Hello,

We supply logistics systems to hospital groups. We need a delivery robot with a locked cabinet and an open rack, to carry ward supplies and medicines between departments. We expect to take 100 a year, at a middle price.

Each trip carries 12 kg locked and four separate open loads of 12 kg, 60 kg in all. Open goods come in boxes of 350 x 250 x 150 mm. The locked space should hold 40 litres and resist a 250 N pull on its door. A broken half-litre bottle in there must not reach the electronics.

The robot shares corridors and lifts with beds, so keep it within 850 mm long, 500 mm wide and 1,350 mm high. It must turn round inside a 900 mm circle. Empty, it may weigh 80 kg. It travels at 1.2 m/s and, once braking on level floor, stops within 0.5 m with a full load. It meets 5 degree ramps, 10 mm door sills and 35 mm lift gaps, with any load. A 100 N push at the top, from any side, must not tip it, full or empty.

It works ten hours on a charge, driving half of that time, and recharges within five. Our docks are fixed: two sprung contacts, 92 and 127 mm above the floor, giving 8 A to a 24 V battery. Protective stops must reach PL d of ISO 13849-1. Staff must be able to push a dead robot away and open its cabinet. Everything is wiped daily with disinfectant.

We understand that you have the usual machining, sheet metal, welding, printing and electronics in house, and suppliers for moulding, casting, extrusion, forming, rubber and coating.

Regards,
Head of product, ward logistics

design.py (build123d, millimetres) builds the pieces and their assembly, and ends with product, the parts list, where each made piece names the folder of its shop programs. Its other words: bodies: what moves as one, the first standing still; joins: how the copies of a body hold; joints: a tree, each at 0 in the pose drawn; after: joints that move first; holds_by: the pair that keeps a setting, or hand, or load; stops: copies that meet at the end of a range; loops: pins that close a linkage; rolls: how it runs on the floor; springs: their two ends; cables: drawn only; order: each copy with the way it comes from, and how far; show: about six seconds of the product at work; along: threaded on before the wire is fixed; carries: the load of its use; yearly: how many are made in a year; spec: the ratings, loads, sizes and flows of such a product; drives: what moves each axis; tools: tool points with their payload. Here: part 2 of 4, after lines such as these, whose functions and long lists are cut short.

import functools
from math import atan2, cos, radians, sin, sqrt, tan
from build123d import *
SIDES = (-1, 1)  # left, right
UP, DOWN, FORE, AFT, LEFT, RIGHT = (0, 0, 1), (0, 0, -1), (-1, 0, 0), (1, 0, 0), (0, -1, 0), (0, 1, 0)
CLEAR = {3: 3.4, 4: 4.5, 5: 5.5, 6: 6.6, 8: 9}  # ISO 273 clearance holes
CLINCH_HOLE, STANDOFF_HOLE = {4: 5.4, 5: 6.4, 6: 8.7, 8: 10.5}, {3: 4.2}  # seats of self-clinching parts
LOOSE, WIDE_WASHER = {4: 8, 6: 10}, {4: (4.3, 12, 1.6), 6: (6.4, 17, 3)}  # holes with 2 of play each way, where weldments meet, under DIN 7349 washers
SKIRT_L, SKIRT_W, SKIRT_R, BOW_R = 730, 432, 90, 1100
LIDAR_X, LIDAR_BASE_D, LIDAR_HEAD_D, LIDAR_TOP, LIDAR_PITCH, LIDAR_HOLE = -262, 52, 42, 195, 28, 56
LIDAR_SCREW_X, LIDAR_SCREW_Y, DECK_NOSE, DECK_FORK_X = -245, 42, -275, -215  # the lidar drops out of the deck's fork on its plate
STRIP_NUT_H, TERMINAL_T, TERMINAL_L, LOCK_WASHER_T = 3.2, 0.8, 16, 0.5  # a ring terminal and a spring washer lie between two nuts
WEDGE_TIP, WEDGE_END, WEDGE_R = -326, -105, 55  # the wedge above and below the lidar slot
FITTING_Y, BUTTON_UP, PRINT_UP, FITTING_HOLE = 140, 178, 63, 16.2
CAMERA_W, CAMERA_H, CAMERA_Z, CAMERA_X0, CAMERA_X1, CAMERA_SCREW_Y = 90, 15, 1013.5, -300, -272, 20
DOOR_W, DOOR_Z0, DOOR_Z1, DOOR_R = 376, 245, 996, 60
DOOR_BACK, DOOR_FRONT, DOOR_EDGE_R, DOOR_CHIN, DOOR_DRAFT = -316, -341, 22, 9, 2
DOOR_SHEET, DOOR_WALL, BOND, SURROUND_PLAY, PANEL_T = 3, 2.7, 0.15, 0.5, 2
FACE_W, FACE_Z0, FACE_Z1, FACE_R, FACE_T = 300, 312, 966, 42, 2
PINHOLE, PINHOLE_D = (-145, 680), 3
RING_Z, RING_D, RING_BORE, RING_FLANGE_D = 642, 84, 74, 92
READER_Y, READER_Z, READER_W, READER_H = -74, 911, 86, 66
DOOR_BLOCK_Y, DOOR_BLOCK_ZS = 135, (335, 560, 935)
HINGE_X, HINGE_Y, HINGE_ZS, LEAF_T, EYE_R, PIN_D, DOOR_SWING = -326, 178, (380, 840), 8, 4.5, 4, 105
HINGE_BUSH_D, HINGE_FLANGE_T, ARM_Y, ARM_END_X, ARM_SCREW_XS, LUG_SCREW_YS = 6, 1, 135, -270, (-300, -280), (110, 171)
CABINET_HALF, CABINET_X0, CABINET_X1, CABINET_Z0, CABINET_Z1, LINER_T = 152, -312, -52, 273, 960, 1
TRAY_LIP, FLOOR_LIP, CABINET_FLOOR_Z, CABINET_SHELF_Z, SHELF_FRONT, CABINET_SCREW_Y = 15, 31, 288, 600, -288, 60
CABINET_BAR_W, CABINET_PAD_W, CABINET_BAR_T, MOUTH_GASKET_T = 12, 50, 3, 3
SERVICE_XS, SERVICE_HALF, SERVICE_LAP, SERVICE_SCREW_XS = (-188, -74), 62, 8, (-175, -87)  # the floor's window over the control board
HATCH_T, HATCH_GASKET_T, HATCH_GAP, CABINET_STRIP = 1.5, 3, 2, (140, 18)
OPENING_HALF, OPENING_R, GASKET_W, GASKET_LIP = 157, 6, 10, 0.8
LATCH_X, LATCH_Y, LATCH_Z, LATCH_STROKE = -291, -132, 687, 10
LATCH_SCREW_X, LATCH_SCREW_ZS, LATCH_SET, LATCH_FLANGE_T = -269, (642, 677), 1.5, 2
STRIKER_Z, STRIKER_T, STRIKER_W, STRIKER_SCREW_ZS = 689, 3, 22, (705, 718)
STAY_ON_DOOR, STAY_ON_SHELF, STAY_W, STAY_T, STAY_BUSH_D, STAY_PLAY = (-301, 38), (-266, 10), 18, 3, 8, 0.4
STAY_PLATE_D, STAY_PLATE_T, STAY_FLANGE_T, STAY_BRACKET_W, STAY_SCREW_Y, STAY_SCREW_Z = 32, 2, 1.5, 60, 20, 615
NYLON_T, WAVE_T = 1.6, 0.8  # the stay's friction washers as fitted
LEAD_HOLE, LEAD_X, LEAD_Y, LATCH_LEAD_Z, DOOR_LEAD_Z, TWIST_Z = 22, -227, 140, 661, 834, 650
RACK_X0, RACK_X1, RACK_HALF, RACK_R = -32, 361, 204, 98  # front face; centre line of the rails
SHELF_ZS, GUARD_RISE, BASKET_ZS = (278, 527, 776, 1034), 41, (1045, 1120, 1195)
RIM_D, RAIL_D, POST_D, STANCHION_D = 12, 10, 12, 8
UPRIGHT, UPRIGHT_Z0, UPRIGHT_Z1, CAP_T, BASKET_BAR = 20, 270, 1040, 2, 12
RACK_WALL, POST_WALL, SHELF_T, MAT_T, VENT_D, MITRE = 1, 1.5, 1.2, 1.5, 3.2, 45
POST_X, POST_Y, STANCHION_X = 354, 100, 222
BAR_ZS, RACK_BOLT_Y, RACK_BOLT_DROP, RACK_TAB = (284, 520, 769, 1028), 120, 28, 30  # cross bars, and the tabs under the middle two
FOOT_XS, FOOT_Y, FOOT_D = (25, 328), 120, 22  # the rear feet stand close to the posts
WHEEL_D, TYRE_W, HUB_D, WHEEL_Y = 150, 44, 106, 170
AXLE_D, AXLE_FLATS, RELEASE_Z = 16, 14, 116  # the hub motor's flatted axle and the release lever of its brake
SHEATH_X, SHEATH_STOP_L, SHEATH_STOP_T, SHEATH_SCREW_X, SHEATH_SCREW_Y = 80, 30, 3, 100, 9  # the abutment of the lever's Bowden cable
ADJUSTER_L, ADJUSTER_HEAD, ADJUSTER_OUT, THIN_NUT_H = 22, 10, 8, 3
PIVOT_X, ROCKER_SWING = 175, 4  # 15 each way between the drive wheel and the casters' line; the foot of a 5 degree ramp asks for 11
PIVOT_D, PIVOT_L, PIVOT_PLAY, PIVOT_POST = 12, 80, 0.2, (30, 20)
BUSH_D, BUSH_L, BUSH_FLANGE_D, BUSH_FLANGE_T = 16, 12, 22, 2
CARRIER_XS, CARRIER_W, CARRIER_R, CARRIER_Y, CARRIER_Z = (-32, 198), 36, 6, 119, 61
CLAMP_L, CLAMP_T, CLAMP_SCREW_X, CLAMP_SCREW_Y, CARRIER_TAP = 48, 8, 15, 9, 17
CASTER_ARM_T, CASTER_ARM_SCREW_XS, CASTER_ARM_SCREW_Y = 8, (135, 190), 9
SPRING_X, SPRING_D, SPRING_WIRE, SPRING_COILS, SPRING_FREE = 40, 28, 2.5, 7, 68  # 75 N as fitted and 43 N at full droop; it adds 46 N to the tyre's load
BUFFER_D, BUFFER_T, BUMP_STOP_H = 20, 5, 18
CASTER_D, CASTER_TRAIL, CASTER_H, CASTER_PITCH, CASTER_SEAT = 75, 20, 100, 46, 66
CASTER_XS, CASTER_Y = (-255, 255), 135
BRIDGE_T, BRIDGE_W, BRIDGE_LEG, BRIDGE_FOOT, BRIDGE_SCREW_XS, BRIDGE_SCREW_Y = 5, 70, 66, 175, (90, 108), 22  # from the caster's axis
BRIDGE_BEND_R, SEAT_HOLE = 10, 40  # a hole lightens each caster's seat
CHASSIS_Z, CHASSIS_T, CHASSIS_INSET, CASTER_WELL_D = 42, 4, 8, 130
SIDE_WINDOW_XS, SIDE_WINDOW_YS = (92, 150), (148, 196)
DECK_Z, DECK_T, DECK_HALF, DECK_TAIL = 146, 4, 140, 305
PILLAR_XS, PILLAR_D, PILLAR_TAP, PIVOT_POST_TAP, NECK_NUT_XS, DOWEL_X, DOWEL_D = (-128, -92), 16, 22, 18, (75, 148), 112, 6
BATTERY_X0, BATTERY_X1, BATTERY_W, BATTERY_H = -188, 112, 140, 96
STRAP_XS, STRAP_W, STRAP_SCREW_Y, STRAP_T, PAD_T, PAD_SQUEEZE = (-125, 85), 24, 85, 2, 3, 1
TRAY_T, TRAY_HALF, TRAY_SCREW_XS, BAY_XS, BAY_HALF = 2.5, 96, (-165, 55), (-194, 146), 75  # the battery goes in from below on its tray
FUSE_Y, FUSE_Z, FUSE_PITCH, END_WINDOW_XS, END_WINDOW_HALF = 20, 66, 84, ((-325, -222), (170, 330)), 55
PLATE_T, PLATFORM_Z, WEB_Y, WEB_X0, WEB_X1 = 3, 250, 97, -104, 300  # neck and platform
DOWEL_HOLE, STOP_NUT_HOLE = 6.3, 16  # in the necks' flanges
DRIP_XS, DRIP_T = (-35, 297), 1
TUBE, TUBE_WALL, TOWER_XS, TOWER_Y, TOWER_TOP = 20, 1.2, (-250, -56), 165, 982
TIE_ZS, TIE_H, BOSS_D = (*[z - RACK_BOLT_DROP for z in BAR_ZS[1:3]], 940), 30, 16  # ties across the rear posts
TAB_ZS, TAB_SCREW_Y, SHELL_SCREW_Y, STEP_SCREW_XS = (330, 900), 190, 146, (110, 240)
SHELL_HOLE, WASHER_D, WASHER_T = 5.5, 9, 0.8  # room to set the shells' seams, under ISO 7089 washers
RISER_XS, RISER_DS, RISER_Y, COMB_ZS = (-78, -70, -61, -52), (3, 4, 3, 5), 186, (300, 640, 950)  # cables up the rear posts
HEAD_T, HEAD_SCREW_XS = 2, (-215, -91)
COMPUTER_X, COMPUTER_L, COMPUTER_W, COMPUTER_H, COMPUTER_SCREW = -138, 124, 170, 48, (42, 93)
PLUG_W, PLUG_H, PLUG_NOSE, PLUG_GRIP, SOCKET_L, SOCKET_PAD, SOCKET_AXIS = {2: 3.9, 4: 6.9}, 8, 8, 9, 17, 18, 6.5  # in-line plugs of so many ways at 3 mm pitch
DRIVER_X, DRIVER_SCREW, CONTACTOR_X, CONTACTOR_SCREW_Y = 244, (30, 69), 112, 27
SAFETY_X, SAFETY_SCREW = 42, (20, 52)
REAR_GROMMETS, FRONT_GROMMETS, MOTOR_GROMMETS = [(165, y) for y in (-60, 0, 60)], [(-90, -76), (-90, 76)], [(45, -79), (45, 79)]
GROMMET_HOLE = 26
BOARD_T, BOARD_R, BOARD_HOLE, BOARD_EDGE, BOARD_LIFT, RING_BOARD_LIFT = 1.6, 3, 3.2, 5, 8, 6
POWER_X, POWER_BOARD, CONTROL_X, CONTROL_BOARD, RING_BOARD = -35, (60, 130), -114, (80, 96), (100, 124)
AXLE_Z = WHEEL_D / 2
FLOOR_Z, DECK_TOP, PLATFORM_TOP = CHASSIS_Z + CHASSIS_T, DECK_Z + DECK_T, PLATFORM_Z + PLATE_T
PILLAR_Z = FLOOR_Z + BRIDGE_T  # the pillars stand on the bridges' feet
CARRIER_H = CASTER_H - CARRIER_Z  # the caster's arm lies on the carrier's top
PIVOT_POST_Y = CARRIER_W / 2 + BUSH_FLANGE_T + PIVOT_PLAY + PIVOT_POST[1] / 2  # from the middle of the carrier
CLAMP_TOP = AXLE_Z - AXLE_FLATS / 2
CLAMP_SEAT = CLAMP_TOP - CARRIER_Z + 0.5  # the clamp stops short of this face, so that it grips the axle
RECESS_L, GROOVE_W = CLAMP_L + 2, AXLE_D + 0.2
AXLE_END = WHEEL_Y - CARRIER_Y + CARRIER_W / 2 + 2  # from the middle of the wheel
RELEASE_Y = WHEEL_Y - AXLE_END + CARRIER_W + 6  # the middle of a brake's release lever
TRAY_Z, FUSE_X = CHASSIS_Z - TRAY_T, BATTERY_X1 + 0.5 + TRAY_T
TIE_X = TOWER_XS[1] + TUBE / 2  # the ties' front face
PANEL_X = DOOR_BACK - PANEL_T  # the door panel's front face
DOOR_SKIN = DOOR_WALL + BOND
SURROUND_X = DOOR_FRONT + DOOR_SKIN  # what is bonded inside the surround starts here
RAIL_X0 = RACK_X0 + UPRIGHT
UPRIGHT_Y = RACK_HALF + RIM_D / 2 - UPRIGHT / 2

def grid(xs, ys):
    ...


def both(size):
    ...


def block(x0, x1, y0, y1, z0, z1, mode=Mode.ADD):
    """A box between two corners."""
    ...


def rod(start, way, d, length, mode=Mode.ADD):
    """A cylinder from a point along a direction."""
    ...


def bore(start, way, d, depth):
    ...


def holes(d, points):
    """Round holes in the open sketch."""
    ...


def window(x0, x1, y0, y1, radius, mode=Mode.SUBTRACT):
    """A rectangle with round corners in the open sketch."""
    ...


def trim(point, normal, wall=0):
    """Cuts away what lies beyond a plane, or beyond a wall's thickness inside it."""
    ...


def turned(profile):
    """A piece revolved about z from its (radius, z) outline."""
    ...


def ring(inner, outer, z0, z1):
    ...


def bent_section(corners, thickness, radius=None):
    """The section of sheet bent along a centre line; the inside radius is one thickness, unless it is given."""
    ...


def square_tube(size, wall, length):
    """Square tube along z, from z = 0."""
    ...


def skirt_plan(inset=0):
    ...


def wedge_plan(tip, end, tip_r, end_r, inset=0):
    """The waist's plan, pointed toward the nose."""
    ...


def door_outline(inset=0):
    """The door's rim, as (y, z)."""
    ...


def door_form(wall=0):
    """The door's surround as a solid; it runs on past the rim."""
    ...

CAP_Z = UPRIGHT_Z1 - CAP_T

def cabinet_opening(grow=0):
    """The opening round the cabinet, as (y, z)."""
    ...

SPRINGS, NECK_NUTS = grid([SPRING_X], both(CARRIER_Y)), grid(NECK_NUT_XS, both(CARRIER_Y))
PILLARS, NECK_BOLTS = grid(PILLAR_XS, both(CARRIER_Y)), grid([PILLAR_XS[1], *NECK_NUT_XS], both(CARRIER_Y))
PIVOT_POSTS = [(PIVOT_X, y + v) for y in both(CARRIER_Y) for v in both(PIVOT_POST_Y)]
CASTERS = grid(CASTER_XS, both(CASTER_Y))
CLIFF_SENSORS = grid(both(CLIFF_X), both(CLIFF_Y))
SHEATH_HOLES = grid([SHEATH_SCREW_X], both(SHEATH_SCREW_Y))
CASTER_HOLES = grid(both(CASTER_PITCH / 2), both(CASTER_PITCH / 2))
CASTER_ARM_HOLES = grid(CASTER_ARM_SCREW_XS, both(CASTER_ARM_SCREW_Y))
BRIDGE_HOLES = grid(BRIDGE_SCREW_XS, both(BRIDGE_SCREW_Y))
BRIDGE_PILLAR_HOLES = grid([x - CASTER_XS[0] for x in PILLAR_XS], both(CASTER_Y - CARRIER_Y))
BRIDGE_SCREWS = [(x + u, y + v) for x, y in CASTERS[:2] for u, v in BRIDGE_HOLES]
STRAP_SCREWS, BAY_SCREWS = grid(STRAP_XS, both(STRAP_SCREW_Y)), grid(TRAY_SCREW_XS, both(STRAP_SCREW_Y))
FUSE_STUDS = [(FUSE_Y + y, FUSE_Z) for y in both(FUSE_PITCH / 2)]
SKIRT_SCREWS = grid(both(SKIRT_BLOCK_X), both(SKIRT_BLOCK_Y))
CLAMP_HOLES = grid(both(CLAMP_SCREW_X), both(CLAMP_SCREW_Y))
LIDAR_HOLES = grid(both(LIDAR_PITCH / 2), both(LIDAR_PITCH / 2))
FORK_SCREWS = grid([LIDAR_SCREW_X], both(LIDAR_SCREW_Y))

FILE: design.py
DRIVER_HOLES = grid(both(DRIVER_SCREW[0]), both(DRIVER_SCREW[1]))
SAFETY_HOLES = grid(both(SAFETY_SCREW[0]), both(SAFETY_SCREW[1]))
DECK_NUTS = [(DRIVER_X + u, v) for u, v in DRIVER_HOLES] + grid([CONTACTOR_X], both(CONTACTOR_SCREW_Y)) + [(SAFETY_X + u, v) for u, v in SAFETY_HOLES]
DECK_GROMMETS = REAR_GROMMETS + FRONT_GROMMETS + MOTOR_GROMMETS
EARTH = (90, CARRIER_Y)  # the antistatic strap's screw


def board_holes(size):
    return grid(both(size[0] / 2 - BOARD_EDGE), both(size[1] / 2 - BOARD_EDGE))


BOARD_POSTS = [(x + u, v) for x, size in ((POWER_X, POWER_BOARD), (CONTROL_X, CONTROL_BOARD)) for u, v in board_holes(size)]


def make_chassis_plate():
    """Battery, hub motors, casters and lidar all come out through it"""
    with BuildPart() as plate:
        with BuildSketch():
            add(skirt_plan(CHASSIS_INSET))
            for side in SIDES:
                window(-AXLE_Z - 4, AXLE_Z + 4, side * DECK_HALF, side * SKIRT_W, 8)
                window(CARRIER_XS[0] - 4, RECESS_L / 2 + 2, side * (CARRIER_Y - CARRIER_W / 2 - 4), side * SKIRT_W, 4)
                window(*SIDE_WINDOW_XS, *[side * y for y in SIDE_WINDOW_YS], 12)
            for xs in END_WINDOW_XS:
                window(*xs, *both(END_WINDOW_HALF), 12)
            window(*BAY_XS, *both(BAY_HALF), 4)
            for x in STRAP_XS:
                window(x - STRAP_W / 2 - 2, x + STRAP_W / 2 + 2, *both(TRAY_HALF + 1), 4)
            holes(CASTER_WELL_D, CASTERS)
            holes(CLEAR[8], PILLARS + PIVOT_POSTS)
            holes(CLEAR[6], BRIDGE_SCREWS)
            holes(FITTING_HOLE, CLIFF_SENSORS)
            holes(SHELL_HOLE, SKIRT_SCREWS)
            holes(CLINCH_HOLE[5], BAY_SCREWS)
            holes(4, [EARTH])
        extrude(amount=CHASSIS_T)
    return plate.part


def make_caster_bridge():
    """A Z section that carries a front caster over its well, on four studs. Two pillars clamp its foot, which has holes for either side"""
    leg, foot, top = BRIDGE_LEG + BRIDGE_T / 2, BRIDGE_T / 2, CASTER_H - FLOOR_Z + BRIDGE_T / 2
    with BuildPart() as bridge:
        with BuildSketch(Plane.XZ):
            add(bent_section([(-CASTER_SEAT / 2, top), (leg, top), (leg, foot), (BRIDGE_FOOT, foot)], BRIDGE_T, BRIDGE_BEND_R))
        extrude(amount=BRIDGE_W / 2, both=True)
        with BuildSketch():
            with Locations(*BRIDGE_HOLES):
                Circle(CLEAR[6] / 2)
            with Locations(*BRIDGE_PILLAR_HOLES):
                Circle(CLEAR[8] / 2)
            with Locations(*CASTER_HOLES):
                Circle(3)
            Circle(SEAT_HOLE / 2)
        extrude(amount=CASTER_H, mode=Mode.SUBTRACT)
    return bridge.part


def make_pillar():
    """From a bridge's foot to the deck, tapped at both ends"""
    r, height = PILLAR_D / 2, DECK_Z - PILLAR_Z
    with BuildPart() as post:
        add(turned([(0, 0), (r - 0.5, 0), (r, 0.5), (r, height - 0.5), (r - 0.5, height), (0, height)]))
        bore((0, 0, 0), UP, 8, PILLAR_TAP)
        bore((0, 0, height), DOWN, 8, PILLAR_TAP)
    return post.part


def make_pivot_post():
    """One on each side of a carrier, from the chassis to the deck; a set screw holds the pivot pin"""
    (length, width), height, pivot = PIVOT_POST, DECK_Z - FLOOR_Z, AXLE_Z - FLOOR_Z
    with BuildPart() as post:
        with BuildSketch():
            Rectangle(length, width)
        extrude(amount=height)
        bore((0, -width / 2, pivot), RIGHT, PIVOT_D, width)
        chamfer([e for e in post.edges() if e.is_closed], 0.5)
        bore((0, 0, pivot), AFT, 5, length)
        bore((0, 0, 0), UP, 8, PIVOT_POST_TAP)
        bore((0, 0, height), DOWN, 8, PIVOT_POST_TAP)
    return post.part


def make_wheel_carrier():
    """The rocker's beam. The axle's upper flat bears on the floor of the groove"""
    with BuildPart() as carrier:
        with BuildSketch():
            window(*CARRIER_XS, *both(CARRIER_W / 2), CARRIER_R, Mode.ADD)
        extrude(amount=CARRIER_H)
        bore((PIVOT_X, -CARRIER_W / 2, AXLE_Z - CARRIER_Z), RIGHT, BUSH_D, CARRIER_W)
        chamfer([e for e in carrier.edges() if e.is_closed], 0.5)
        block(-RECESS_L / 2, RECESS_L / 2, -CARRIER_W, CARRIER_W, 0, CLAMP_SEAT, Mode.SUBTRACT)
        block(-GROOVE_W / 2, GROOVE_W / 2, -CARRIER_W, CARRIER_W, 0, CLAMP_TOP + AXLE_FLATS - CARRIER_Z, Mode.SUBTRACT)
        for x, y in CLAMP_HOLES:
            bore((x, y, CLAMP_SEAT), UP, 6, CARRIER_TAP)
        for x, y in [(SPRING_X, 0), *SHEATH_HOLES, *CASTER_ARM_HOLES]:
            bore((x, y, CARRIER_H), DOWN, 6, CARRIER_TAP)
    return carrier.part


def make_caster_arm():
    """The rocker's tail: it lies on the right carrier, or turned over on the left, and carries a rear caster on four studs"""
    x, y, seat, half = CASTER_XS[1], CASTER_Y - CARRIER_Y, CASTER_SEAT / 2, CARRIER_W / 2 - 1
    root, shoulder = CASTER_ARM_SCREW_XS[0] - 10, PIVOT_X + PIVOT_POST[0] / 2 + 8
    with BuildPart() as arm:
        with BuildSketch() as outline:
            Polygon((root, -half), (x + seat, -half), (x + seat, y + seat), (x - seat, y + seat), (shoulder, half), (root, half), align=None)
            fillet(outline.vertices(), CARRIER_R)
            holes(CLEAR[6], CASTER_ARM_HOLES)
            holes(6, [(x + u, y + v) for u, v in CASTER_HOLES])
            holes(SEAT_HOLE, [(x, y)])
        extrude(amount=CASTER_ARM_T / 2, both=True)
    return arm.part


def make_sheath_stop():
    """Holds the adjuster of a brake's Bowden cable in line with the release lever; it has a hole for either side"""
    t, y, z = SHEATH_STOP_T, RELEASE_Y - CARRIER_Y, RELEASE_Z - CASTER_H
    with BuildPart() as stop:
        with BuildSketch(Plane.XZ):
            add(bent_section([(SHEATH_X + t / 2, z + 7), (SHEATH_X + t / 2, t / 2), (SHEATH_X + SHEATH_STOP_L, t / 2)], t))
        extrude(amount=y + 7, both=True)
        for u, v in SHEATH_HOLES:
            bore((u, v, 0), UP, CLEAR[6], t)
        for v in both(y):
            bore((SHEATH_X, v, z), AFT, CLEAR[6], t)
    return stop.part


def make_axle_clamp():
    with BuildPart() as clamp:
        with BuildSketch():
            RectangleRounded(CLAMP_L, CARRIER_W, 3)
            holes(CLEAR[6], CLAMP_HOLES)
        extrude(amount=CLAMP_T)
    return clamp.part


def make_buffer():
    """The carrier meets it when the drive wheel has dropped fully"""
    with BuildPart() as buffer:
        rod((0, 0, 0), UP, BUFFER_D, BUFFER_T)
    return buffer.part


def make_spring():
    return ring(SPRING_D - 2 * SPRING_WIRE, SPRING_D, 0, DECK_Z - CASTER_H)


def make_battery_tray():
    """Screwed under the chassis; its tabs hold the battery's ends, and the rear one carries the main fuse"""
    t = TRAY_T
    front, rear = BATTERY_X0 - 0.5 - t / 2, FUSE_X - t / 2
    with BuildPart() as tray:
        with BuildSketch(Plane.XZ):
            add(bent_section([(front, 22), (front, t / 2), (rear, t / 2), (rear, FUSE_Z + 15 - TRAY_Z)], t))
        extrude(amount=BATTERY_W / 2, both=True)
        with BuildSketch():
            window(BATTERY_X0 + 2 * t, BATTERY_X1 - 2 * t, *both(TRAY_HALF), 4, Mode.ADD)
            holes(CLEAR[5], BAY_SCREWS)
            holes(CLINCH_HOLE[5], STRAP_SCREWS)
        extrude(amount=t)
        for y, z in FUSE_STUDS:
            bore((FUSE_X, y, z - TRAY_Z), FORE, 4, t)
    return tray.part


def make_battery_strap():
    t = STRAP_T
    leg, foot, top = BATTERY_W / 2 + 0.5 + t / 2, STRAP_SCREW_Y + 9, BATTERY_H + PAD_T - PAD_SQUEEZE + t / 2
    with BuildPart() as strap:
        with BuildSketch(Plane.YZ):
            add(bent_section([(-foot, t / 2), (-leg, t / 2), (-leg, top), (leg, top), (leg, t / 2), (foot, t / 2)], t))
        extrude(amount=STRAP_W / 2, both=True)
        for y in both(STRAP_SCREW_Y):
            bore((0, y, 0), UP, CLEAR[5], t)
    return strap.part


def make_battery_pad():
    with BuildPart() as pad:
        with BuildSketch():
            RectangleRounded(STRAP_W - 2, BATTERY_W - 20, 2)
        extrude(amount=PAD_T)
    return pad.part


def make_lidar_plate():
    with BuildPart() as plate:
        with BuildSketch():
            window(LIDAR_X - LIDAR_PITCH / 2 - 8, LIDAR_SCREW_X + 15, *both(LIDAR_SCREW_Y + 8), 8, Mode.ADD)
            holes(CLEAR[3], [(LIDAR_X + u, v) for u, v in LIDAR_HOLES])
            holes(CLEAR[4], FORK_SCREWS)
        extrude(amount=TRAY_T)
    return plate.part


def make_deck_plate():
    with BuildPart() as deck:
        with BuildSketch():
            add(wedge_plan(WEDGE_TIP, WEDGE_END, WEDGE_R, 0))
            window(DECK_NOSE, DECK_TAIL, -DECK_HALF, DECK_HALF, 12, Mode.INTERSECT)
            window(*[PIVOT_X + x for x in both(PIVOT_POST[0] / 2 + 10)], *both(CARRIER_Y + PIVOT_POST_Y + 13), 10, Mode.ADD)
            window(WEDGE_TIP, DECK_FORK_X, *both(LIDAR_HOLE / 2), 12)
            holes(CLEAR[8], PILLARS + PIVOT_POSTS)
            holes(CLINCH_HOLE[6], SPRINGS)
            holes(CLINCH_HOLE[8], NECK_NUTS)
            holes(DOWEL_D, grid([DOWEL_X], both(CARRIER_Y)))
            holes(STANDOFF_HOLE[3], BOARD_POSTS)
            holes(CLINCH_HOLE[4], DECK_NUTS + FORK_SCREWS)
            holes(GROMMET_HOLE, DECK_GROMMETS)
        extrude(amount=DECK_T)
    return deck.part


def bare_board(size):
    with BuildPart() as board:
        with BuildSketch():
            RectangleRounded(*size, BOARD_R)
            holes(BOARD_HOLE, board_holes(size))
        extrude(amount=BOARD_T)
    return board.part


def make_power_board():
    return bare_board(POWER_BOARD)


def make_control_board():
    return bare_board(CONTROL_BOARD)


def make_ring_board():
    return bare_board(RING_BOARD)


# ================================================================ tower frame
FEET = grid(FOOT_XS, both(FOOT_Y))
STEP_SCREWS = grid(STEP_SCREW_XS, both(FOOT_Y))
RING_ZS = (PLATFORM_TOP + TUBE / 2, TOWER_TOP - TUBE / 2)
HEAD_SCREWS = grid(HEAD_SCREW_XS, both(TOWER_Y))
COMPUTER_HOLES = grid(both(COMPUTER_SCREW[0]), both(COMPUTER_SCREW[1]))
SIDE_TUBE_X = TOWER_XS[0] + TUBE / 2


def make_right_neck():
    """A web from the deck to the platform, with a bolting flange, a nose under the tower and a tail under the rack's rear foot.
    The holes for dowels and bolts are drilled in both flanges after welding, in one jig with the deck's pattern"""
    t, height, nose, tail = PLATE_T, PLATFORM_Z - DECK_TOP, TOWER_XS[0] - TUBE / 2, FOOT_XS[1] + FOOT_D / 2
    with BuildPart() as neck:
        with BuildSketch(Plane.YZ.offset(WEB_X0)):
            add(bent_section([(CARRIER_Y + 15, t / 2), (WEB_Y + t / 2, t / 2), (WEB_Y + t / 2, height)], t))
        extrude(amount=WEB_X1 - WEB_X0)
        with BuildSketch(Plane.XZ.offset(-WEB_Y)):
            Polygon((nose, height), (nose, height - 14), (WEB_X0, height - 40), (WEB_X0, height), align=None)
            Polygon((tail, height), (WEB_X1, height), (WEB_X1, height - 40), (tail, height - 8), align=None)
        extrude(amount=-t)
        with BuildSketch(Plane.XZ.offset(-WEB_Y)):
            for x0, x1 in ((-85, 30), (55, 160), (185, 280)):
                window(x0, x1, 24, height - 20, 10, Mode.ADD)
        extrude(amount=-t, mode=Mode.SUBTRACT)
        for xs, d in (([PILLAR_XS[1], *NECK_NUT_XS], CLEAR[8]), ([SPRING_X], STOP_NUT_HOLE), ([DOWEL_X], DOWEL_HOLE)):
            for x in xs:
                bore((x, CARRIER_Y, 0), UP, d, t)
    return neck.part


def make_left_neck():
    with BuildPart() as neck:
        add(mirror(make_right_neck(), Plane.XZ, mode=Mode.PRIVATE))
    return neck.part


def make_platform():
    front, rear, wide, narrow = TOWER_XS[0] - TUBE / 2 - 4, FOOT_XS[1] + 16, TOWER_Y + TUBE / 2 + 3, FOOT_Y + 16
    edge = [(front, wide), (TIE_X + 3, wide), (FOOT_XS[0], narrow), (rear, narrow)]
    with BuildPart() as platform:
        with BuildSketch() as outline:
            Polygon(*[(x, -y) for x, y in edge], *edge[::-1], align=None)
            fillet(outline.vertices().group_by(Axis.X)[-1], 15)
            fillet(outline.vertices().filter_by_position(Axis.X, front, FOOT_XS[0]), 4)
            window(-228, -70, *both(SERVICE_HALF + 2), 20)  # narrower under the tower, which overhangs the neck
            for x0, x1 in ((-25, 135), (155, 285)):
                window(x0, x1, *both(WEB_Y - 12), 12)
            holes(16, NECK_BOLTS)  # a key reaches the neck bolts through these
            holes(CLINCH_HOLE[6], FEET)
            holes(CLINCH_HOLE[4], STEP_SCREWS)
        extrude(amount=PLATE_T)
    return platform.part


def make_drip_sheet():
    """Taped over the platform's rear windows, it sheds spills outside the webs, clear of the electrics"""
    with BuildPart() as sheet:
        with BuildSketch():
            window(*DRIP_XS, *both(WEB_Y), 8, Mode.ADD)
        extrude(amount=DRIP_T)
    return sheet.part


def make_tower_post():
    return square_tube(TUBE, TUBE_WALL, TOWER_TOP - PLATFORM_TOP)


def make_cross_tube():
    """Its hole vents it for welding and stoving"""
    with BuildPart() as tube:
        add(square_tube(TUBE, TUBE_WALL, 2 * TOWER_Y - TUBE))
        bore((0, 0, TOWER_Y - TUBE / 2), AFT, 3.2, TUBE)
    return tube.part


def make_side_tube():
    """Its holes take the head tray's screws, and vent the tube"""
    with BuildPart() as tube:
        add(square_tube(TUBE, TUBE_WALL, TOWER_XS[1] - TOWER_XS[0] - TUBE))
        for x in HEAD_SCREW_XS:
            bore((0, 0, x - SIDE_TUBE_X), AFT, 3.2, TUBE)
    return tube.part


def make_tie():
    with BuildPart() as tie:
        with BuildSketch():
            RectangleRounded(2 * TOWER_Y + TUBE - 8, TIE_H, 2)
            holes(LOOSE[4], grid(both(CABINET_SCREW_Y), [0]))
            holes(CLEAR[6], grid(both(RACK_BOLT_Y), [0]))
            holes(CLINCH_HOLE[4], grid(both(SHELL_SCREW_Y), [0]))
        extrude(amount=PLATE_T)
    return tie.part


def make_shell_tab():
    with BuildPart() as tab:
        with BuildSketch() as outline:
            with Locations(((TOWER_Y + TUBE / 2 - TAB_SCREW_Y + 10) / 2, 0)):
                Rectangle(TAB_SCREW_Y + 10 - TOWER_Y - TUBE / 2, 24)
            fillet(outline.vertices().group_by(Axis.X)[-1], 5)
            holes(SHELL_HOLE, [(0, 0)])  # the block slides out to meet the shell
        extrude(amount=PLATE_T)
    return tab.part


def make_cable_comb():
    """Stuck to a rear post; each cable's sheath gives 0.6 to pass its slit"""
    with BuildPart() as comb:
        with BuildSketch():
            window(RISER_XS[0] - 6, TIE_X, TOWER_Y + TUBE / 2, RISER_Y + 5, 2, Mode.ADD)
            for x, d in zip(RISER_XS, RISER_DS):
                holes(d + 0.4, [(x, RISER_Y)])
                with Locations((x, RISER_Y + 4)):
                    Rectangle(d - 0.6, 8, mode=Mode.SUBTRACT)
        extrude(amount=8, both=True)
    return comb.part


def spacer(bore_d, d, length):
    r = d / 2
    return turned([(bore_d / 2, 0), (r, 0), (r, length - 0.5), (r - 0.5, length), (bore_d / 2, length)])


def make_rack_boss():
    return spacer(6, BOSS_D, RACK_X0 - TIE_X - PLATE_T)


def make_head_tray():
    """Carries the computer, and the camera on its tongue"""
    t, front, half = HEAD_T, TOWER_XS[0] - TUBE / 2, TOWER_Y + TUBE / 2
    with BuildPart() as tray:
        with BuildSketch():
            window(front, TIE_X, -half, half, 5, Mode.ADD)
            holes(CLEAR[4], HEAD_SCREWS)
            holes(CLINCH_HOLE[4], [(COMPUTER_X + u, v) for u, v in COMPUTER_HOLES])
        extrude(amount=t)
        with BuildSketch(Plane.XZ):
            add(bent_section([(front, t / 2), (CAMERA_X1 + t / 2, t / 2), (CAMERA_X1 + t / 2, CAMERA_Z + 7 - TOWER_TOP)], t))
        extrude(amount=CAMERA_SCREW_Y + 10, both=True)
        for y in both(CAMERA_SCREW_Y):
            bore((CAMERA_X1, y, CAMERA_Z - TOWER_TOP), AFT, CLEAR[3], t)
    return tray.part


# ================================================================ cabinet and door
LINER_Y = CABINET_HALF - LINER_T  # inside of the side walls
CABINET_POSTS = grid(both(CABINET_SCREW_Y), TIE_ZS)
DOOR_BLOCKS = grid(both(DOOR_BLOCK_Y), DOOR_BLOCK_ZS)
LUG_RISE = LEAF_T + HINGE_FLANGE_T
ARM_SCREWS = grid(ARM_SCREW_XS, [z + LEAF_T / 2 for z in HINGE_ZS])
LUG_SCREWS = grid(LUG_SCREW_YS, [z + LUG_RISE + LEAF_T / 2 for z in HINGE_ZS])
LATCH_SCREWS = grid([LATCH_SCREW_X], LATCH_SCREW_ZS)
RING_POSTS = [(y, RING_Z + z) for y, z in board_holes(RING_BOARD)]
SERVICE_SCREWS = grid(SERVICE_SCREW_XS, both(SERVICE_HALF + SERVICE_LAP)) + grid((SERVICE_XS[0] - SERVICE_LAP, SERVICE_XS[1] + SERVICE_LAP), [0])
BRACKET_SCREWS = [(STAY_ON_DOOR[1] + y, STAY_SCREW_Z) for y in both(STAY_SCREW_Y)]
STAY_Z, STAY_NECK = CABINET_SHELF_Z - LINER_T, STAY_T + NYLON_T + WAVE_T  # the stay runs under this level
STAY_SHUT = Vector(STAY_ON_SHELF) - Vector(STAY_ON_DOOR)  # from pin to pin
STAY_OPEN = Vector(STAY_ON_SHELF) - Vector(HINGE_X, HINGE_Y) - (Vector(STAY_ON_DOOR) - Vector(HINGE_X, HINGE_Y)).rotate(Axis.Z, -DOOR_SWING)


def make_cabinet_liner():
    side, back = CABINET_HALF - LINER_T / 2, CABINET_X1 - LINER_T / 2
    with BuildPart() as liner:
        with BuildSketch(Plane.XY.offset(CABINET_Z0)):
            add(bent_section([(CABINET_X0, -side), (back, -side), (back, side), (CABINET_X0, side)], LINER_T))
        extrude(amount=CABINET_Z1 - CABINET_Z0)
        for y, z in CABINET_POSTS:
            bore((CABINET_X1, y, z), FORE, CLEAR[5], LINER_T)
        for x, z in ARM_SCREWS:
            bore((x, LINER_Y, z), RIGHT, CLEAR[5], LINER_T)
        for x, z in LATCH_SCREWS:
            bore((x, -LINER_Y, z), LEFT, CLEAR[5], LINER_T)
        bore((LEAD_X, LINER_Y, DOOR_LEAD_Z), RIGHT, LEAD_HOLE, LINER_T)
        bore((LEAD_X, -LINER_Y, LATCH_LEAD_Z), LEFT, LEAD_HOLE, LINER_T)
    return liner.part


def make_cabinet_bar():
    """Stiffens the liner's mouth. Hinges (right) and latch (left) are screwed to it from inside the cabinet"""
    with BuildPart() as bar:
        with BuildSketch():
            window(CABINET_X0, CABINET_X0 + CABINET_BAR_W, CABINET_Z0, CABINET_Z1, 2, Mode.ADD)
            for _, z in ARM_SCREWS[:2] + LATCH_SCREWS:
                window(CABINET_X0, CABINET_X0 + CABINET_PAD_W, z - 25, z + 25, 5, Mode.ADD)
            holes(4, ARM_SCREWS + LATCH_SCREWS)
        extrude(amount=CABINET_BAR_T)
    return bar.part


def make_mouth_frame():
    """Welded round the liner's mouth, it covers the gap to the shell and carries the door's gasket"""
    with BuildPart() as frame:
        with BuildSketch():
            add(cabinet_opening(GASKET_W))
            window(-LINER_Y, LINER_Y, CABINET_FLOOR_Z - LINER_T + FLOOR_LIP, CABINET_Z1 - TRAY_LIP, 2)
        extrude(amount=LINER_T)
    return frame.part

def make_mouth_gasket():
    """Closed-cell foam between the mouth frame and the shell, squeezed by a third"""
    with BuildPart() as gasket:
        with BuildSketch():
            add(cabinet_opening(GASKET_W))
            add(cabinet_opening(), mode=Mode.SUBTRACT)
        extrude(amount=MOUTH_GASKET_T)
    return gasket.part


def make_cabinet_strip():
    """Welded to the liner's back; it lies flat on a tie and takes two screws"""
    with BuildPart() as strip:
        with BuildSketch():
            RectangleRounded(*CABINET_STRIP, 3)
            holes(4, grid(both(CABINET_SCREW_Y), [0]))
        extrude(amount=TIE_X - CABINET_X1)
    return strip.part


def make_lead_cover():
    """Keeps the goods off a lead on its way along the liner's wall to its grommet; open toward the door"""
    t, half, depth, mouth = 2, LEAD_HOLE / 2 + 3, LINER_Y - LEAD_Y + 3, -32
    with BuildPart() as cover:
        block(mouth, half + t, -depth - t, 0, -half - t, half + t)
        block(mouth, half + t, -t, 0, -half - 8, half + 8)
        block(mouth, half, -depth, 0, -half, half, Mode.SUBTRACT)
    return cover.part


def cabinet_tray(x0, lip=TRAY_LIP):
    """A sheet from a front edge to the liner's back, with four lips."""
    t, x1 = LINER_T, CABINET_X1 - LINER_T
    side, front, back, relief = LINER_Y - t / 2, x0 + t / 2, x1 - t / 2, 3 * t
    with BuildPart() as tray:
        with BuildSketch(Plane.YZ.offset(x0 + relief)):
            add(bent_section([(-side, lip), (-side, t / 2), (side, t / 2), (side, lip)], t))
        extrude(amount=x1 - x0 - 2 * relief)
        with BuildSketch(Plane.XZ):
            add(bent_section([(front, lip), (front, t / 2), (back, t / 2), (back, lip)], t))
        extrude(amount=LINER_Y - relief, both=True)
    return tray.part


def make_cabinet_roof():
    return cabinet_tray(CABINET_X0)


def make_cabinet_shelf():
    with BuildPart() as shelf:
        add(cabinet_tray(SHELF_FRONT))
        bore((*STAY_ON_SHELF, 0), UP, CLEAR[5], LINER_T)
    return shelf.part


def make_cabinet_floor():
    """A pan with its lips up: behind a sill of 30 it keeps half a litre in while the robot brakes down a ramp, if no goods stand in it. Its corners and its seams to liner and mouth frame are welded tight"""
    with BuildPart() as floor:
        add(cabinet_tray(CABINET_X0, FLOOR_LIP))
        with BuildSketch():
            window(*SERVICE_XS, *both(SERVICE_HALF), 10, Mode.ADD)
            with Locations(*SERVICE_SCREWS):
                Circle(CLINCH_HOLE[4] / 2)
        extrude(amount=LINER_T, mode=Mode.SUBTRACT)
    return floor.part


def hatch_outline():
    with BuildSketch() as outline:
        window(SERVICE_XS[0] - 2 * SERVICE_LAP, SERVICE_XS[1] + 2 * SERVICE_LAP, *both(SERVICE_HALF + 2 * SERVICE_LAP), 8, Mode.ADD)
        holes(CLEAR[4], SERVICE_SCREWS)
    return outline.sketch


def make_floor_hatch():
    with BuildPart() as hatch:
        extrude(hatch_outline(), HATCH_T)
    return hatch.part


def make_hatch_gasket():
    """Keeps the cabinet's spills off the control board"""
    with BuildPart() as gasket:
        with BuildSketch():
            add(hatch_outline())
            window(*SERVICE_XS, *both(SERVICE_HALF), 10)
        extrude(amount=HATCH_GASKET_T)
    return gasket.part


def make_door_stay():
    """The end of its slot meets the shelf's bush when the door is fully open"""
    first, last = STAY_SHUT.length - 3, STAY_OPEN.length - STAY_PLAY / 2
    with BuildPart() as stay:
        with BuildSketch():
            SlotCenterPoint((last / 2 + 1, 0), (0, 0), STAY_W)
            SlotCenterPoint(((first + last) / 2, 0), (first, 0), STAY_BUSH_D + STAY_PLAY, mode=Mode.SUBTRACT)
            holes(STAY_BUSH_D + STAY_PLAY, [(0, 0)])
        extrude(amount=STAY_T)
    return stay.part


def make_stay_bush():
    """Clamped by its screw. A wave washer presses the stay on its flange: 5 N of drag, which holds the door at any angle on a floor of 3 degrees"""
    inner, shank, flange, neck = CLEAR[5] / 2, STAY_BUSH_D / 2, STAY_W / 2 - 1.5, -STAY_NECK
    return turned([(inner, 0), (inner, neck - STAY_FLANGE_T), (flange, neck - STAY_FLANGE_T), (flange, neck), (shank, neck), (shank, 0)])


def make_stay_plate():
    """Spreads the stay's pull in the shelf"""
    return ring(CLINCH_HOLE[5], STAY_PLATE_D, 0, STAY_PLATE_T)


def make_stay_bracket():
    t, (x, _) = STAY_T, STAY_ON_DOOR
    with BuildPart() as bracket:
        with BuildSketch(Plane.XZ):
            add(bent_section([(DOOR_BACK + t / 2, STAY_SCREW_Z + 8 - STAY_Z), (DOOR_BACK + t / 2, t / 2), (x + STAY_W / 2, t / 2)], t))
        extrude(amount=STAY_BRACKET_W / 2, both=True)
        bore((x, 0, 0), UP, CLINCH_HOLE[5], t)
        for y in both(STAY_SCREW_Y):
            bore((DOOR_BACK, y, STAY_SCREW_Z - STAY_Z), AFT, CLEAR[4], t)
    return bracket.part


def door_windows(play):
    """Light ring and card reader, as (y, z)."""
    with BuildSketch() as windows:
        with Locations((0, RING_Z)):
            Circle(RING_D / 2 + play)
        with Locations((READER_Y, READER_Z)):
            RectangleRounded(READER_W + 2 * play, READER_H + 2 * play, 3 + play)
    return windows.sketch


def make_door_surround():
    with BuildPart() as surround:
        add(door_form())
        add(door_form(DOOR_WALL), mode=Mode.SUBTRACT)
        trim((DOOR_BACK, 0, 0), AFT)
        with BuildSketch(Plane.YZ.offset(DOOR_FRONT)):
            add(door_windows(SURROUND_PLAY))
        extrude(amount=2 * DOOR_WALL, both=True, mode=Mode.SUBTRACT)
    return surround.part


def make_door_face():
    with BuildPart() as face:
        with BuildSketch():
            window(-FACE_W / 2, FACE_W / 2, FACE_Z0, FACE_Z1, FACE_R, Mode.ADD)
            add(door_windows(0.25), mode=Mode.SUBTRACT)
            holes(PINHOLE_D, [PINHOLE])
        extrude(amount=FACE_T)
    return face.part


def make_light_ring():
    """A diffuser: its rim shows through the door, its flange is bonded behind the surround."""
    top = DOOR_SKIN + FACE_T
    return turned([(0, -3), (RING_FLANGE_D / 2, -3), (RING_FLANGE_D / 2, 0), (RING_D / 2, 0), (RING_D / 2, top), (RING_BORE / 2, top), (RING_BORE / 2, DOOR_SKIN), (0, DOOR_SKIN)])


def make_ring_centre():
    with BuildPart() as disc:
        rod((0, 0, 0), UP, RING_BORE - 0.5, FACE_T)
    return disc.part


def make_door_panel():
    with BuildPart() as panel:
        with BuildSketch():
            add(door_outline(DOOR_WALL + 0.6))
            window(-DOOR_W, DOOR_W, DOOR_Z0 + 8, 2 * DOOR_Z1, 1, Mode.INTERSECT)
            for z, low in zip(HINGE_ZS, (HINGE_ZS[0] - 1, DOOR_LEAD_Z - 3)):  # the door's lead passes under the upper arm
                window(ARM_Y - 6, DOOR_W, low, z + LUG_RISE - 0.3, 1)
            holes(CLEAR[4], DOOR_BLOCKS + LUG_SCREWS)
            holes(CLINCH_HOLE[4], grid([LATCH_Y], STRIKER_SCREW_ZS) + BRACKET_SCREWS)
            holes(STANDOFF_HOLE[3], RING_POSTS)
        extrude(amount=PANEL_T)
    return panel.part


def make_door_block():
    """Screwed to the panel, then bonded in place to the surround"""
    with BuildPart() as part:
        rod((0, 0, 0), UP, 18, PANEL_X - SURROUND_X)
        bore((0, 0, 0), UP, 5, 12)
    return part.part


def make_hinge_arm():
    """Reaches from the cabinet's wall into the hollow of the door"""
    front = HINGE_X - 8
    with BuildPart() as arm:
        with BuildSketch() as outline:
            Polygon((ARM_END_X, ARM_Y), (ARM_END_X, LINER_Y), (HINGE_X, LINER_Y), (HINGE_X, HINGE_Y), (HINGE_X - 4, HINGE_Y), (front, HINGE_Y - 12), (front, ARM_Y), align=None)
            fillet([v for v in outline.vertices() if v.Y < HINGE_Y - 1], 3)
            with Locations((HINGE_X, HINGE_Y)):
                Circle(EYE_R)
            holes(HINGE_BUSH_D, [(HINGE_X, HINGE_Y)])
        extrude(amount=LEAF_T)
        for x in ARM_SCREW_XS:
            bore((x, LINER_Y, LEAF_T / 2), LEFT, CLEAR[4], LINER_Y - ARM_Y)
    return arm.part


def make_hinge_lug():
    """The door's half of the hinge"""
    front, root = HINGE_X - EYE_R, LUG_SCREW_YS[0] - 8
    with BuildPart() as lug:
        with BuildSketch() as outline:
            Polygon((PANEL_X, root), (PANEL_X, HINGE_Y + EYE_R), (front, HINGE_Y + EYE_R), (front, root), align=None)
            fillet(outline.vertices().group_by(Axis.X)[0], EYE_R)
            holes(PIN_D, [(HINGE_X, HINGE_Y)])
        extrude(amount=LEAF_T)
        for y in LUG_SCREW_YS:
            bore((PANEL_X, y, LEAF_T / 2), FORE, 4, PANEL_X - front)
    return lug.part


def make_hinge_bush():
    """0.06 tight in the arm; the lug stands on its flange and keeps it in"""
    inner, seat, flange = PIN_D / 2, (HINGE_BUSH_D + 0.06) / 2, EYE_R - 0.5
    return turned([(inner, -LEAF_T), (seat - 0.3, -LEAF_T), (seat, 0.3 - LEAF_T), (seat, 0), (flange, 0), (flange, HINGE_FLANGE_T), (inner, HINGE_FLANGE_T)])


def make_hinge_pin():
    """0.03 tight in the lug, 0.12 free in the bush; its head and a DIN 6799 clip keep it in"""
    tight, free, groove, under = PIN_D / 2 + 0.015, PIN_D / 2 - 0.06, 1.6, -LEAF_T - LUG_RISE - 0.2
    return turned([(0, 1.5), (3.5, 1.5), (3.5, 0), (tight, 0), (tight, 0.5 - LEAF_T), (free, -LEAF_T), (free, under), (groove, under),
                   (groove, under - 0.65), (free, under - 0.65), (free, under - 2), (free - 0.4, under - 2.4), (0, under - 2.4)])


def make_striker():
    """The latch's bolt rises through its window"""
    t = STRIKER_T
    with BuildPart() as striker:
        with BuildSketch(Plane.XZ):
            add(bent_section([(DOOR_BACK + t / 2, STRIKER_SCREW_ZS[1] + 7 - STRIKER_Z), (DOOR_BACK + t / 2, t / 2), (LATCH_X + 10, t / 2)], t))
        extrude(amount=STRIKER_W / 2, both=True)
        with BuildSketch():
            window(LATCH_X - 7, LATCH_X + 5.3, -6.5, 6.5, 1, Mode.ADD)
        extrude(amount=t, mode=Mode.SUBTRACT)
        for z in STRIKER_SCREW_ZS:
            bore((DOOR_BACK, 0, z - STRIKER_Z), AFT, CLEAR[4], t)
    return striker.part


# ================================================================ rack
GUARD_ZS = [z + GUARD_RISE for z in SHELF_ZS[:3]]
STANCHIONS = [(STANCHION_X, -RACK_HALF), (STANCHION_X, RACK_HALF), (RACK_X1, 0)]
POST_Z0 = SHELF_ZS[0] - RIM_D / 2
POST_NOTCHES = sorted([(z, RIM_D) for z in SHELF_ZS] + [(z, RAIL_D) for z in (*GUARD_ZS, *BASKET_ZS)])
BASKET_X0, BASKET_BAR_Z = RACK_X0 + BASKET_BAR, BASKET_ZS[-1] + RAIL_D / 2 - BASKET_BAR / 2
BASKET_POST_L = BASKET_BAR_Z - UPRIGHT_Z1  # along its axis


def rack_hoop(d, x0):
    """A tube bent to the rack's outline, open toward the tower."""
    with BuildPart() as hoop:
        with BuildLine():
            FilletPolyline((x0, -RACK_HALF), (RACK_X1, -RACK_HALF), (RACK_X1, RACK_HALF), (x0, RACK_HALF), radius=RACK_R)
        with BuildSketch(Plane.YZ.offset(x0)):
            with Locations((-RACK_HALF, 0)):
                Circle(d / 2)
                Circle(d / 2 - RACK_WALL, mode=Mode.SUBTRACT)
        sweep()
    return hoop.part


def make_shelf_rim():
    return rack_hoop(RIM_D, RAIL_X0)


def make_guard_rail():
    return rack_hoop(RAIL_D, RAIL_X0)


def make_top_rail():
    return rack_hoop(RAIL_D, BASKET_X0)


def shelf_sheet(inset, thickness, hole=0):
    """A sheet inside a rim, notched round the posts."""
    with BuildPart() as sheet:
        with BuildSketch():
            window(-RACK_X1, RACK_X1 - inset, -RACK_HALF + inset, RACK_HALF - inset, RACK_R - inset, Mode.ADD)
            window(RAIL_X0 + inset - RIM_D / 2, 2 * RACK_X1, -2 * RACK_HALF, 2 * RACK_HALF, 1, Mode.INTERSECT)
            with Locations(*grid([POST_X + POST_D / 2], both(POST_Y))):
                SlotOverall(2 * POST_D + 1, POST_D + 1, mode=Mode.SUBTRACT)
            if hole:
                holes(hole, FEET)
        extrude(amount=thickness)
    return sheet.part


def make_shelf():
    return shelf_sheet(RIM_D / 2, SHELF_T)


def make_bottom_shelf():
    return shelf_sheet(RIM_D / 2, SHELF_T, LOOSE[6])


def make_mat():
    return shelf_sheet(RIM_D / 2 + 2, MAT_T)


def make_bottom_mat():
    return shelf_sheet(RIM_D / 2 + 2, MAT_T, WIDE_WASHER[6][1] + 5)


def make_upright():
    return square_tube(UPRIGHT, RACK_WALL, CAP_Z - UPRIGHT_Z0)


def make_upright_cap():
    with BuildPart() as cap:
        with BuildSketch():
            RectangleRounded(UPRIGHT, UPRIGHT, 1.5)
        extrude(amount=CAP_T)
    return cap.part


def make_shelf_bar():
    """Its hole vents it for welding"""
    with BuildPart() as bar:
        add(square_tube(UPRIGHT, RACK_WALL, 2 * UPRIGHT_Y - UPRIGHT))
        bore((0, 0, UPRIGHT_Y - UPRIGHT / 2), AFT, VENT_D, UPRIGHT)
    return bar.part


def make_rack_tab():
    """Hangs under a shelf bar, where a straight driver reaches its screw"""
    with BuildPart() as tab:
        with BuildSketch() as outline:
            with Locations((0, RACK_BOLT_DROP - UPRIGHT / 2 - RACK_TAB / 2)):
                Rectangle(RACK_TAB, RACK_TAB)
            fillet(outline.vertices().group_by(Axis.Y)[0], 8)
            holes(LOOSE[6], [(0, 0)])
        extrude(amount=PLATE_T)
    return tab.part


def make_rear_post():
    """Notched for each rim and rail."""
    with BuildPart() as post:
        add(ring(POST_D - 2 * POST_WALL, POST_D, 0, BASKET_ZS[-1] - POST_Z0))
        for z, d in POST_NOTCHES:
            bore((RACK_X1 - POST_X, -POST_D, z - POST_Z0), RIGHT, d, 2 * POST_D)
    return post.part


def stanchion(length):
    with BuildPart() as piece:
        rod((0, 0, 0), UP, STANCHION_D, length)
    return piece.part


def make_stanchion():
    return stanchion(GUARD_RISE - RIM_D / 2 - RAIL_D / 2)


def make_basket_stanchion():
    return stanchion(BASKET_ZS[1] - BASKET_ZS[0] - RAIL_D)


def make_basket_post():
    """Mitred to the bar, which closes its top"""
    with BuildPart() as post:
        add(square_tube(BASKET_BAR, RACK_WALL, BASKET_POST_L + BASKET_BAR))
        trim((0, 0, BASKET_POST_L), (tan(radians(MITRE)), 0, 1))
    return post.part


def make_basket_bar():
    """Mitred at both ends; the hole in its underside vents it and the posts for welding"""
    with BuildPart() as bar:
        with Locations((0, 0, -RACK_HALF - BASKET_BAR)):
            add(square_tube(BASKET_BAR, RACK_WALL, 2 * (RACK_HALF + BASKET_BAR)))
        for side in SIDES:
            trim((0, 0, side * RACK_HALF), (tan(radians(MITRE)), 0, side))
        bore((0, 0, 0), AFT, VENT_D, BASKET_BAR)
    return bar.part


def make_rack_foot():
    return spacer(LOOSE[6], FOOT_D, SHELF_ZS[0] - SHELF_T / 2 - PLATFORM_TOP)


# ================================================================ standard parts
@functools.cache
def button_screw(d, length):
    """ISO 7380."""
    head, height, key = {3: (5.7, 1.65, 2), 4: (7.6, 2.2, 2.5), 5: (9.5, 2.75, 3), 6: (10.5, 3.3, 4), 8: (14, 4.4, 5)}[d]
    with BuildPart() as screw:
        add(turned([(0, -length), (d / 2 - 0.5, -length), (d / 2, 0.5 - length), (d / 2, 0), (head / 2, 0), (head / 2, 0.15 * height), (0.42 * head, 0.5 * height), (0.62 * key, height), (0, height)]))
        with BuildSketch(Plane.XY.offset(height)):
            RegularPolygon(key / 2, 6, major_radius=False)
        extrude(amount=-0.6 * height, mode=Mode.SUBTRACT)
    return screw.part


def cap_screw_m8(length):
    """ISO 4762."""
    with BuildPart() as screw:
        rod((0, 0, 0), DOWN, 8, length)
        rod((0, 0, 0), UP, 13, 8)
        with BuildSketch(Plane.XY.offset(8)):
            RegularPolygon(3, 6, major_radius=False)
        extrude(amount=-4.4, mode=Mode.SUBTRACT)
    return screw.part


def tapping_screw():
    return turned([(0, -9.5), (0.4, -9.5), (2.1, -6.1), (2.1, 0), (4, 0), (4, 2), (2.6, 3.5), (0, 3.5)])


@functools.cache
def nut(d, flats, height, collar=0):
    with BuildPart() as piece:
        with BuildSketch():
            RegularPolygon(flats / 2, 6, major_radius=False)
        extrude(amount=height)
        if collar:
            rod((0, 0, height), UP, 0.9 * flats, collar)
        bore((0, 0, 0), UP, d, height + collar)
    return piece.part


@functools.cache
def clinch_nut(d):
    body, height = {4: (7.9, 2), 5: (8.7, 2), 6: (11, 4), 8: (12.7, 5.5)}[d]
    shank = CLINCH_HOLE[d] / 2
    return turned([(d / 2, -0.9), (shank, -0.9), (shank, 0), (body / 2, 0), (body / 2, height), (d / 2, height)])


@functools.cache
def standoff(d, length):
    return ring(d, STANDOFF_HOLE[d], 0, length)


@functools.cache
def insert(d, length):
    return ring(d, d + 1, -length, 0)


def pin(d, length):
    return turned([(0, 0), (d / 2, 0), (d / 2, length - 0.5), (d / 2 - 0.5, length), (0, length)])


def spring_pin(d, length):
    """ISO 8752, as fitted, with its slit closed."""
    return turned([(0.3 * d, 0), (d / 2 - 0.5, 0), (d / 2, 1), (d / 2, length - 1), (d / 2 - 0.5, length), (0.3 * d, length)])


def ground_shaft(d, length):
    """Bought cut to length, both ends chamfered."""
    end = d / 10
    return turned([(0, 0), (d / 2 - end, 0), (d / 2, end), (d / 2, length - end), (d / 2 - end, length), (0, length)])


def set_screw(d, length):
    """ISO 4026."""
    with BuildPart() as screw:
        add(turned([(0, -length), (d / 2 - 0.6, -length), (d / 2, 0.6 - length), (d / 2, 0), (0, 0)]))
        with BuildSketch():
            RegularPolygon(d / 4, 6, major_radius=False)
        extrude(amount=-0.6 * d, mode=Mode.SUBTRACT)
    return screw.part


@functools.cache
def wide_washer(d):
    """DIN 7349."""
    hole, outer, thickness = WIDE_WASHER[d]
    return ring(hole, outer, 0, thickness)


def e_clip():
    with BuildPart() as clip:
        add(ring(3.2, 7, 0, 0.6))
        block(0, 4, -1.3, 1.3, 0, 0.6, Mode.SUBTRACT)
    return clip.part


@functools.cache
def grommet(hole, sheet):
    r, inner = hole / 2, hole / 2 - 2
    return turned([(inner, -1.5), (r + 2, -1.5), (r + 2, 0), (r, 0), (r, sheet), (r + 2, sheet), (r + 2, sheet + 1.5), (inner, sheet + 1.5)])


# ================================================================ bought units
def hub_stator():
    """The hub motor's fixed part: flatted axle, brake, windings and encoder, from the inside out, and the brake's release lever"""
    flats = AXLE_END - CARRIER_W - 4
    with BuildPart() as stator:
        add(turned([(0, -AXLE_END), (AXLE_D / 2, -AXLE_END), (AXLE_D / 2, -flats), (8.5, -flats), (8.5, -14.5), (32, -14.5), (32, -9), (14, -9), (14, -8), (42, -8),
                    (42, 10), (14, 10), (14, 11), (22, 11), (22, 13.5), (8.5, 13.5), (8.5, 24), (0, 24)]))
        for side in SIDES:
            block(-AXLE_D, AXLE_D, side * AXLE_FLATS / 2, side * AXLE_D, -AXLE_END, -flats, Mode.SUBTRACT)
        block(-5, 5, AXLE_Z - RELEASE_Z - 5, 0, 0.5 - flats, 3.5 - flats)
        bore((0, AXLE_Z - RELEASE_Z, 0.5 - flats), UP, 5, 3)  # for the Bowden cable's nipple
    return stator.part


def cable_adjuster():
    """A hollow M6 screw; the sheath seats in its head"""
    seat = ADJUSTER_L + 3
    return turned([(1.25, 0), (3, 0), (3, ADJUSTER_L), (4.5, ADJUSTER_L), (4.5, ADJUSTER_L + ADJUSTER_HEAD), (2.6, ADJUSTER_L + ADJUSTER_HEAD), (2.6, seat), (1.25, seat)])


def ring_terminal():
    """Its barrel points along x"""
    with BuildPart() as terminal:
        with BuildSketch():
            Circle(4)
            Rectangle(TERMINAL_L / 2 + 1, 4, align=(Align.MIN, Align.CENTER))
            holes(4.3, [(0, 0)])
        extrude(amount=TERMINAL_T)
        rod((TERMINAL_L / 2, 0, 2.2), AFT, 4.2, TERMINAL_L / 2)
    return terminal.part


def plug_nose(ways, play=0):
    """The section of a plug, as (y, z); its cut corner is the key."""
    with BuildSketch() as nose:
        with Locations((0, SOCKET_AXIS)):
            Rectangle(PLUG_W[ways] + 2 * play, PLUG_H + 2 * play)
        chamfer(nose.vertices().group_by(Axis.Y)[0].sort_by(Axis.X)[0], 1.2)
    return nose.sketch


@functools.cache
def inline_socket(ways):
    """On a self-adhesive pad; its mouth is at x = 0, with a catch above it"""
    top = SOCKET_AXIS + PLUG_H / 2 + 1.2
    with BuildPart() as housing:
        block(-SOCKET_L, 0, *both(SOCKET_PAD / 2), 0, 1.5)
        block(-SOCKET_L, 0, *both(PLUG_W[ways] / 2 + 1.2), 0, top)
        extrude(Plane.YZ * plug_nose(ways, 0.1), PLUG_NOSE, dir=FORE, mode=Mode.SUBTRACT)
        with BuildSketch(Plane.XZ):
            Polygon((-4, top), (-2, top), (-4, top + 0.6), align=None)
        extrude(amount=1.5, both=True)
    return housing.part


@functools.cache
def inline_plug(ways):
    """The barb of its latch lies 0.1 behind the socket's catch"""
    back, under = SOCKET_AXIS + PLUG_H / 2, SOCKET_AXIS + PLUG_H / 2 + 2
    with BuildPart() as plug:
        extrude(Plane.YZ.offset(PLUG_GRIP) * plug_nose(ways), PLUG_GRIP + PLUG_NOSE, dir=FORE)
        with BuildSketch(Plane.XZ):
            Polygon((PLUG_GRIP, back), (PLUG_GRIP, under + 1), (-7, under + 1), (-7, under), (-5, under - 0.7), (-4.1, under - 0.7), (-4.1, under),
                    (PLUG_GRIP - 2, under), (PLUG_GRIP - 2, back), align=None)
        extrude(amount=1.5, both=True)
    return plug.part


def hub_rotor():
    """The shell with its magnets, side covers and bearing seats."""
    r = HUB_D / 2
    return turned([(9, -26), (r - 6, -26), (r, -22), (r, 22), (r - 6, 26), (0, 26), (0, 24.5), (17.5, 24.5), (17.5, 14.5), (42.5, 14.5), (42.5, -15), (17.5, -15), (17.5, -25), (9, -25)])


def tyre():
    with BuildPart() as piece:
        add(ring(HUB_D, WHEEL_D, -TYRE_W / 2, TYRE_W / 2))
        fillet([e for e in piece.edges().filter_by(GeomType.CIRCLE) if e.radius > HUB_D / 2 + 1], 7)
    return piece.part


def pivot_bush():
    """ISO 2795, its bore H7 once pressed in; z = 0 is the underside of the flange"""
    inner, seat, flange = PIVOT_D / 2, BUSH_D / 2, BUSH_FLANGE_D / 2
    return turned([(inner, BUSH_FLANGE_T - BUSH_L), (seat, BUSH_FLANGE_T - BUSH_L), (seat, 0), (flange, 0), (flange, BUSH_FLANGE_T), (inner, BUSH_FLANGE_T)])


def bump_stop():
    """One seats each end of a spring, and the two meet when the drive wheel is fully up"""
    return turned([(0, -10), (3, -10), (3, 0), (BUFFER_D / 2, 0), (BUFFER_D / 2, 3), (6, BUMP_STOP_H), (0, BUMP_STOP_H)])


def caster_plate():
    """60 x 60 plate with its king pin"""
    with BuildPart() as plate:
        with BuildSketch(Plane.XY.offset(CASTER_H)):
            RectangleRounded(60, 60, 6)
            holes(6.5, CASTER_HOLES)
        extrude(amount=-3)
        add(turned([(0, CASTER_H - 3), (20, CASTER_H - 3), (20, CASTER_H - 6), (6, CASTER_H - 6), (6, CASTER_H - 13), (10, CASTER_H - 13), (10, CASTER_H - 15), (0, CASTER_H - 15)]))
    return plate.part


def caster_fork():
    with BuildPart() as fork:
        rod((0, 0, CASTER_H - 6), DOWN, 44, 12)
        with BuildSketch(Plane.XZ):
            Polygon((-18, CASTER_H - 16), (CASTER_TRAIL - 12, CASTER_D / 2 - 10), (CASTER_TRAIL + 12, CASTER_D / 2 - 10), (CASTER_TRAIL + 12, CASTER_D / 2 + 10), (18, CASTER_H - 16), align=None)
        extrude(amount=6.5, both=True)
        bore((0, 0, CASTER_H), DOWN, 12.1, 13)
        bore((0, 0, CASTER_H - 12.9), DOWN, 20.4, 2.4)
        bore((CASTER_TRAIL, -10, CASTER_D / 2), RIGHT, 8.1, 20)
    return fork.part


def caster_wheels():
    r = CASTER_D / 2
    half = [(4, 7), (r - 3, 7), (r, 10), (r, 20), (r - 3, 23), (0, 23)]
    return turned([(x, -z) for x, z in reversed(half)] + half)


def battery():
    with BuildPart() as pack:
        block(BATTERY_X0, BATTERY_X1, -BATTERY_W / 2, BATTERY_W / 2, 0, BATTERY_H)
        fillet(pack.edges(), 5)
        for y in (0, -30):
            rod((BATTERY_X1, y, 54), AFT, 12, 8)
        rod((BATTERY_X1, -55, 54), AFT, 8, 8)
    return pack.part
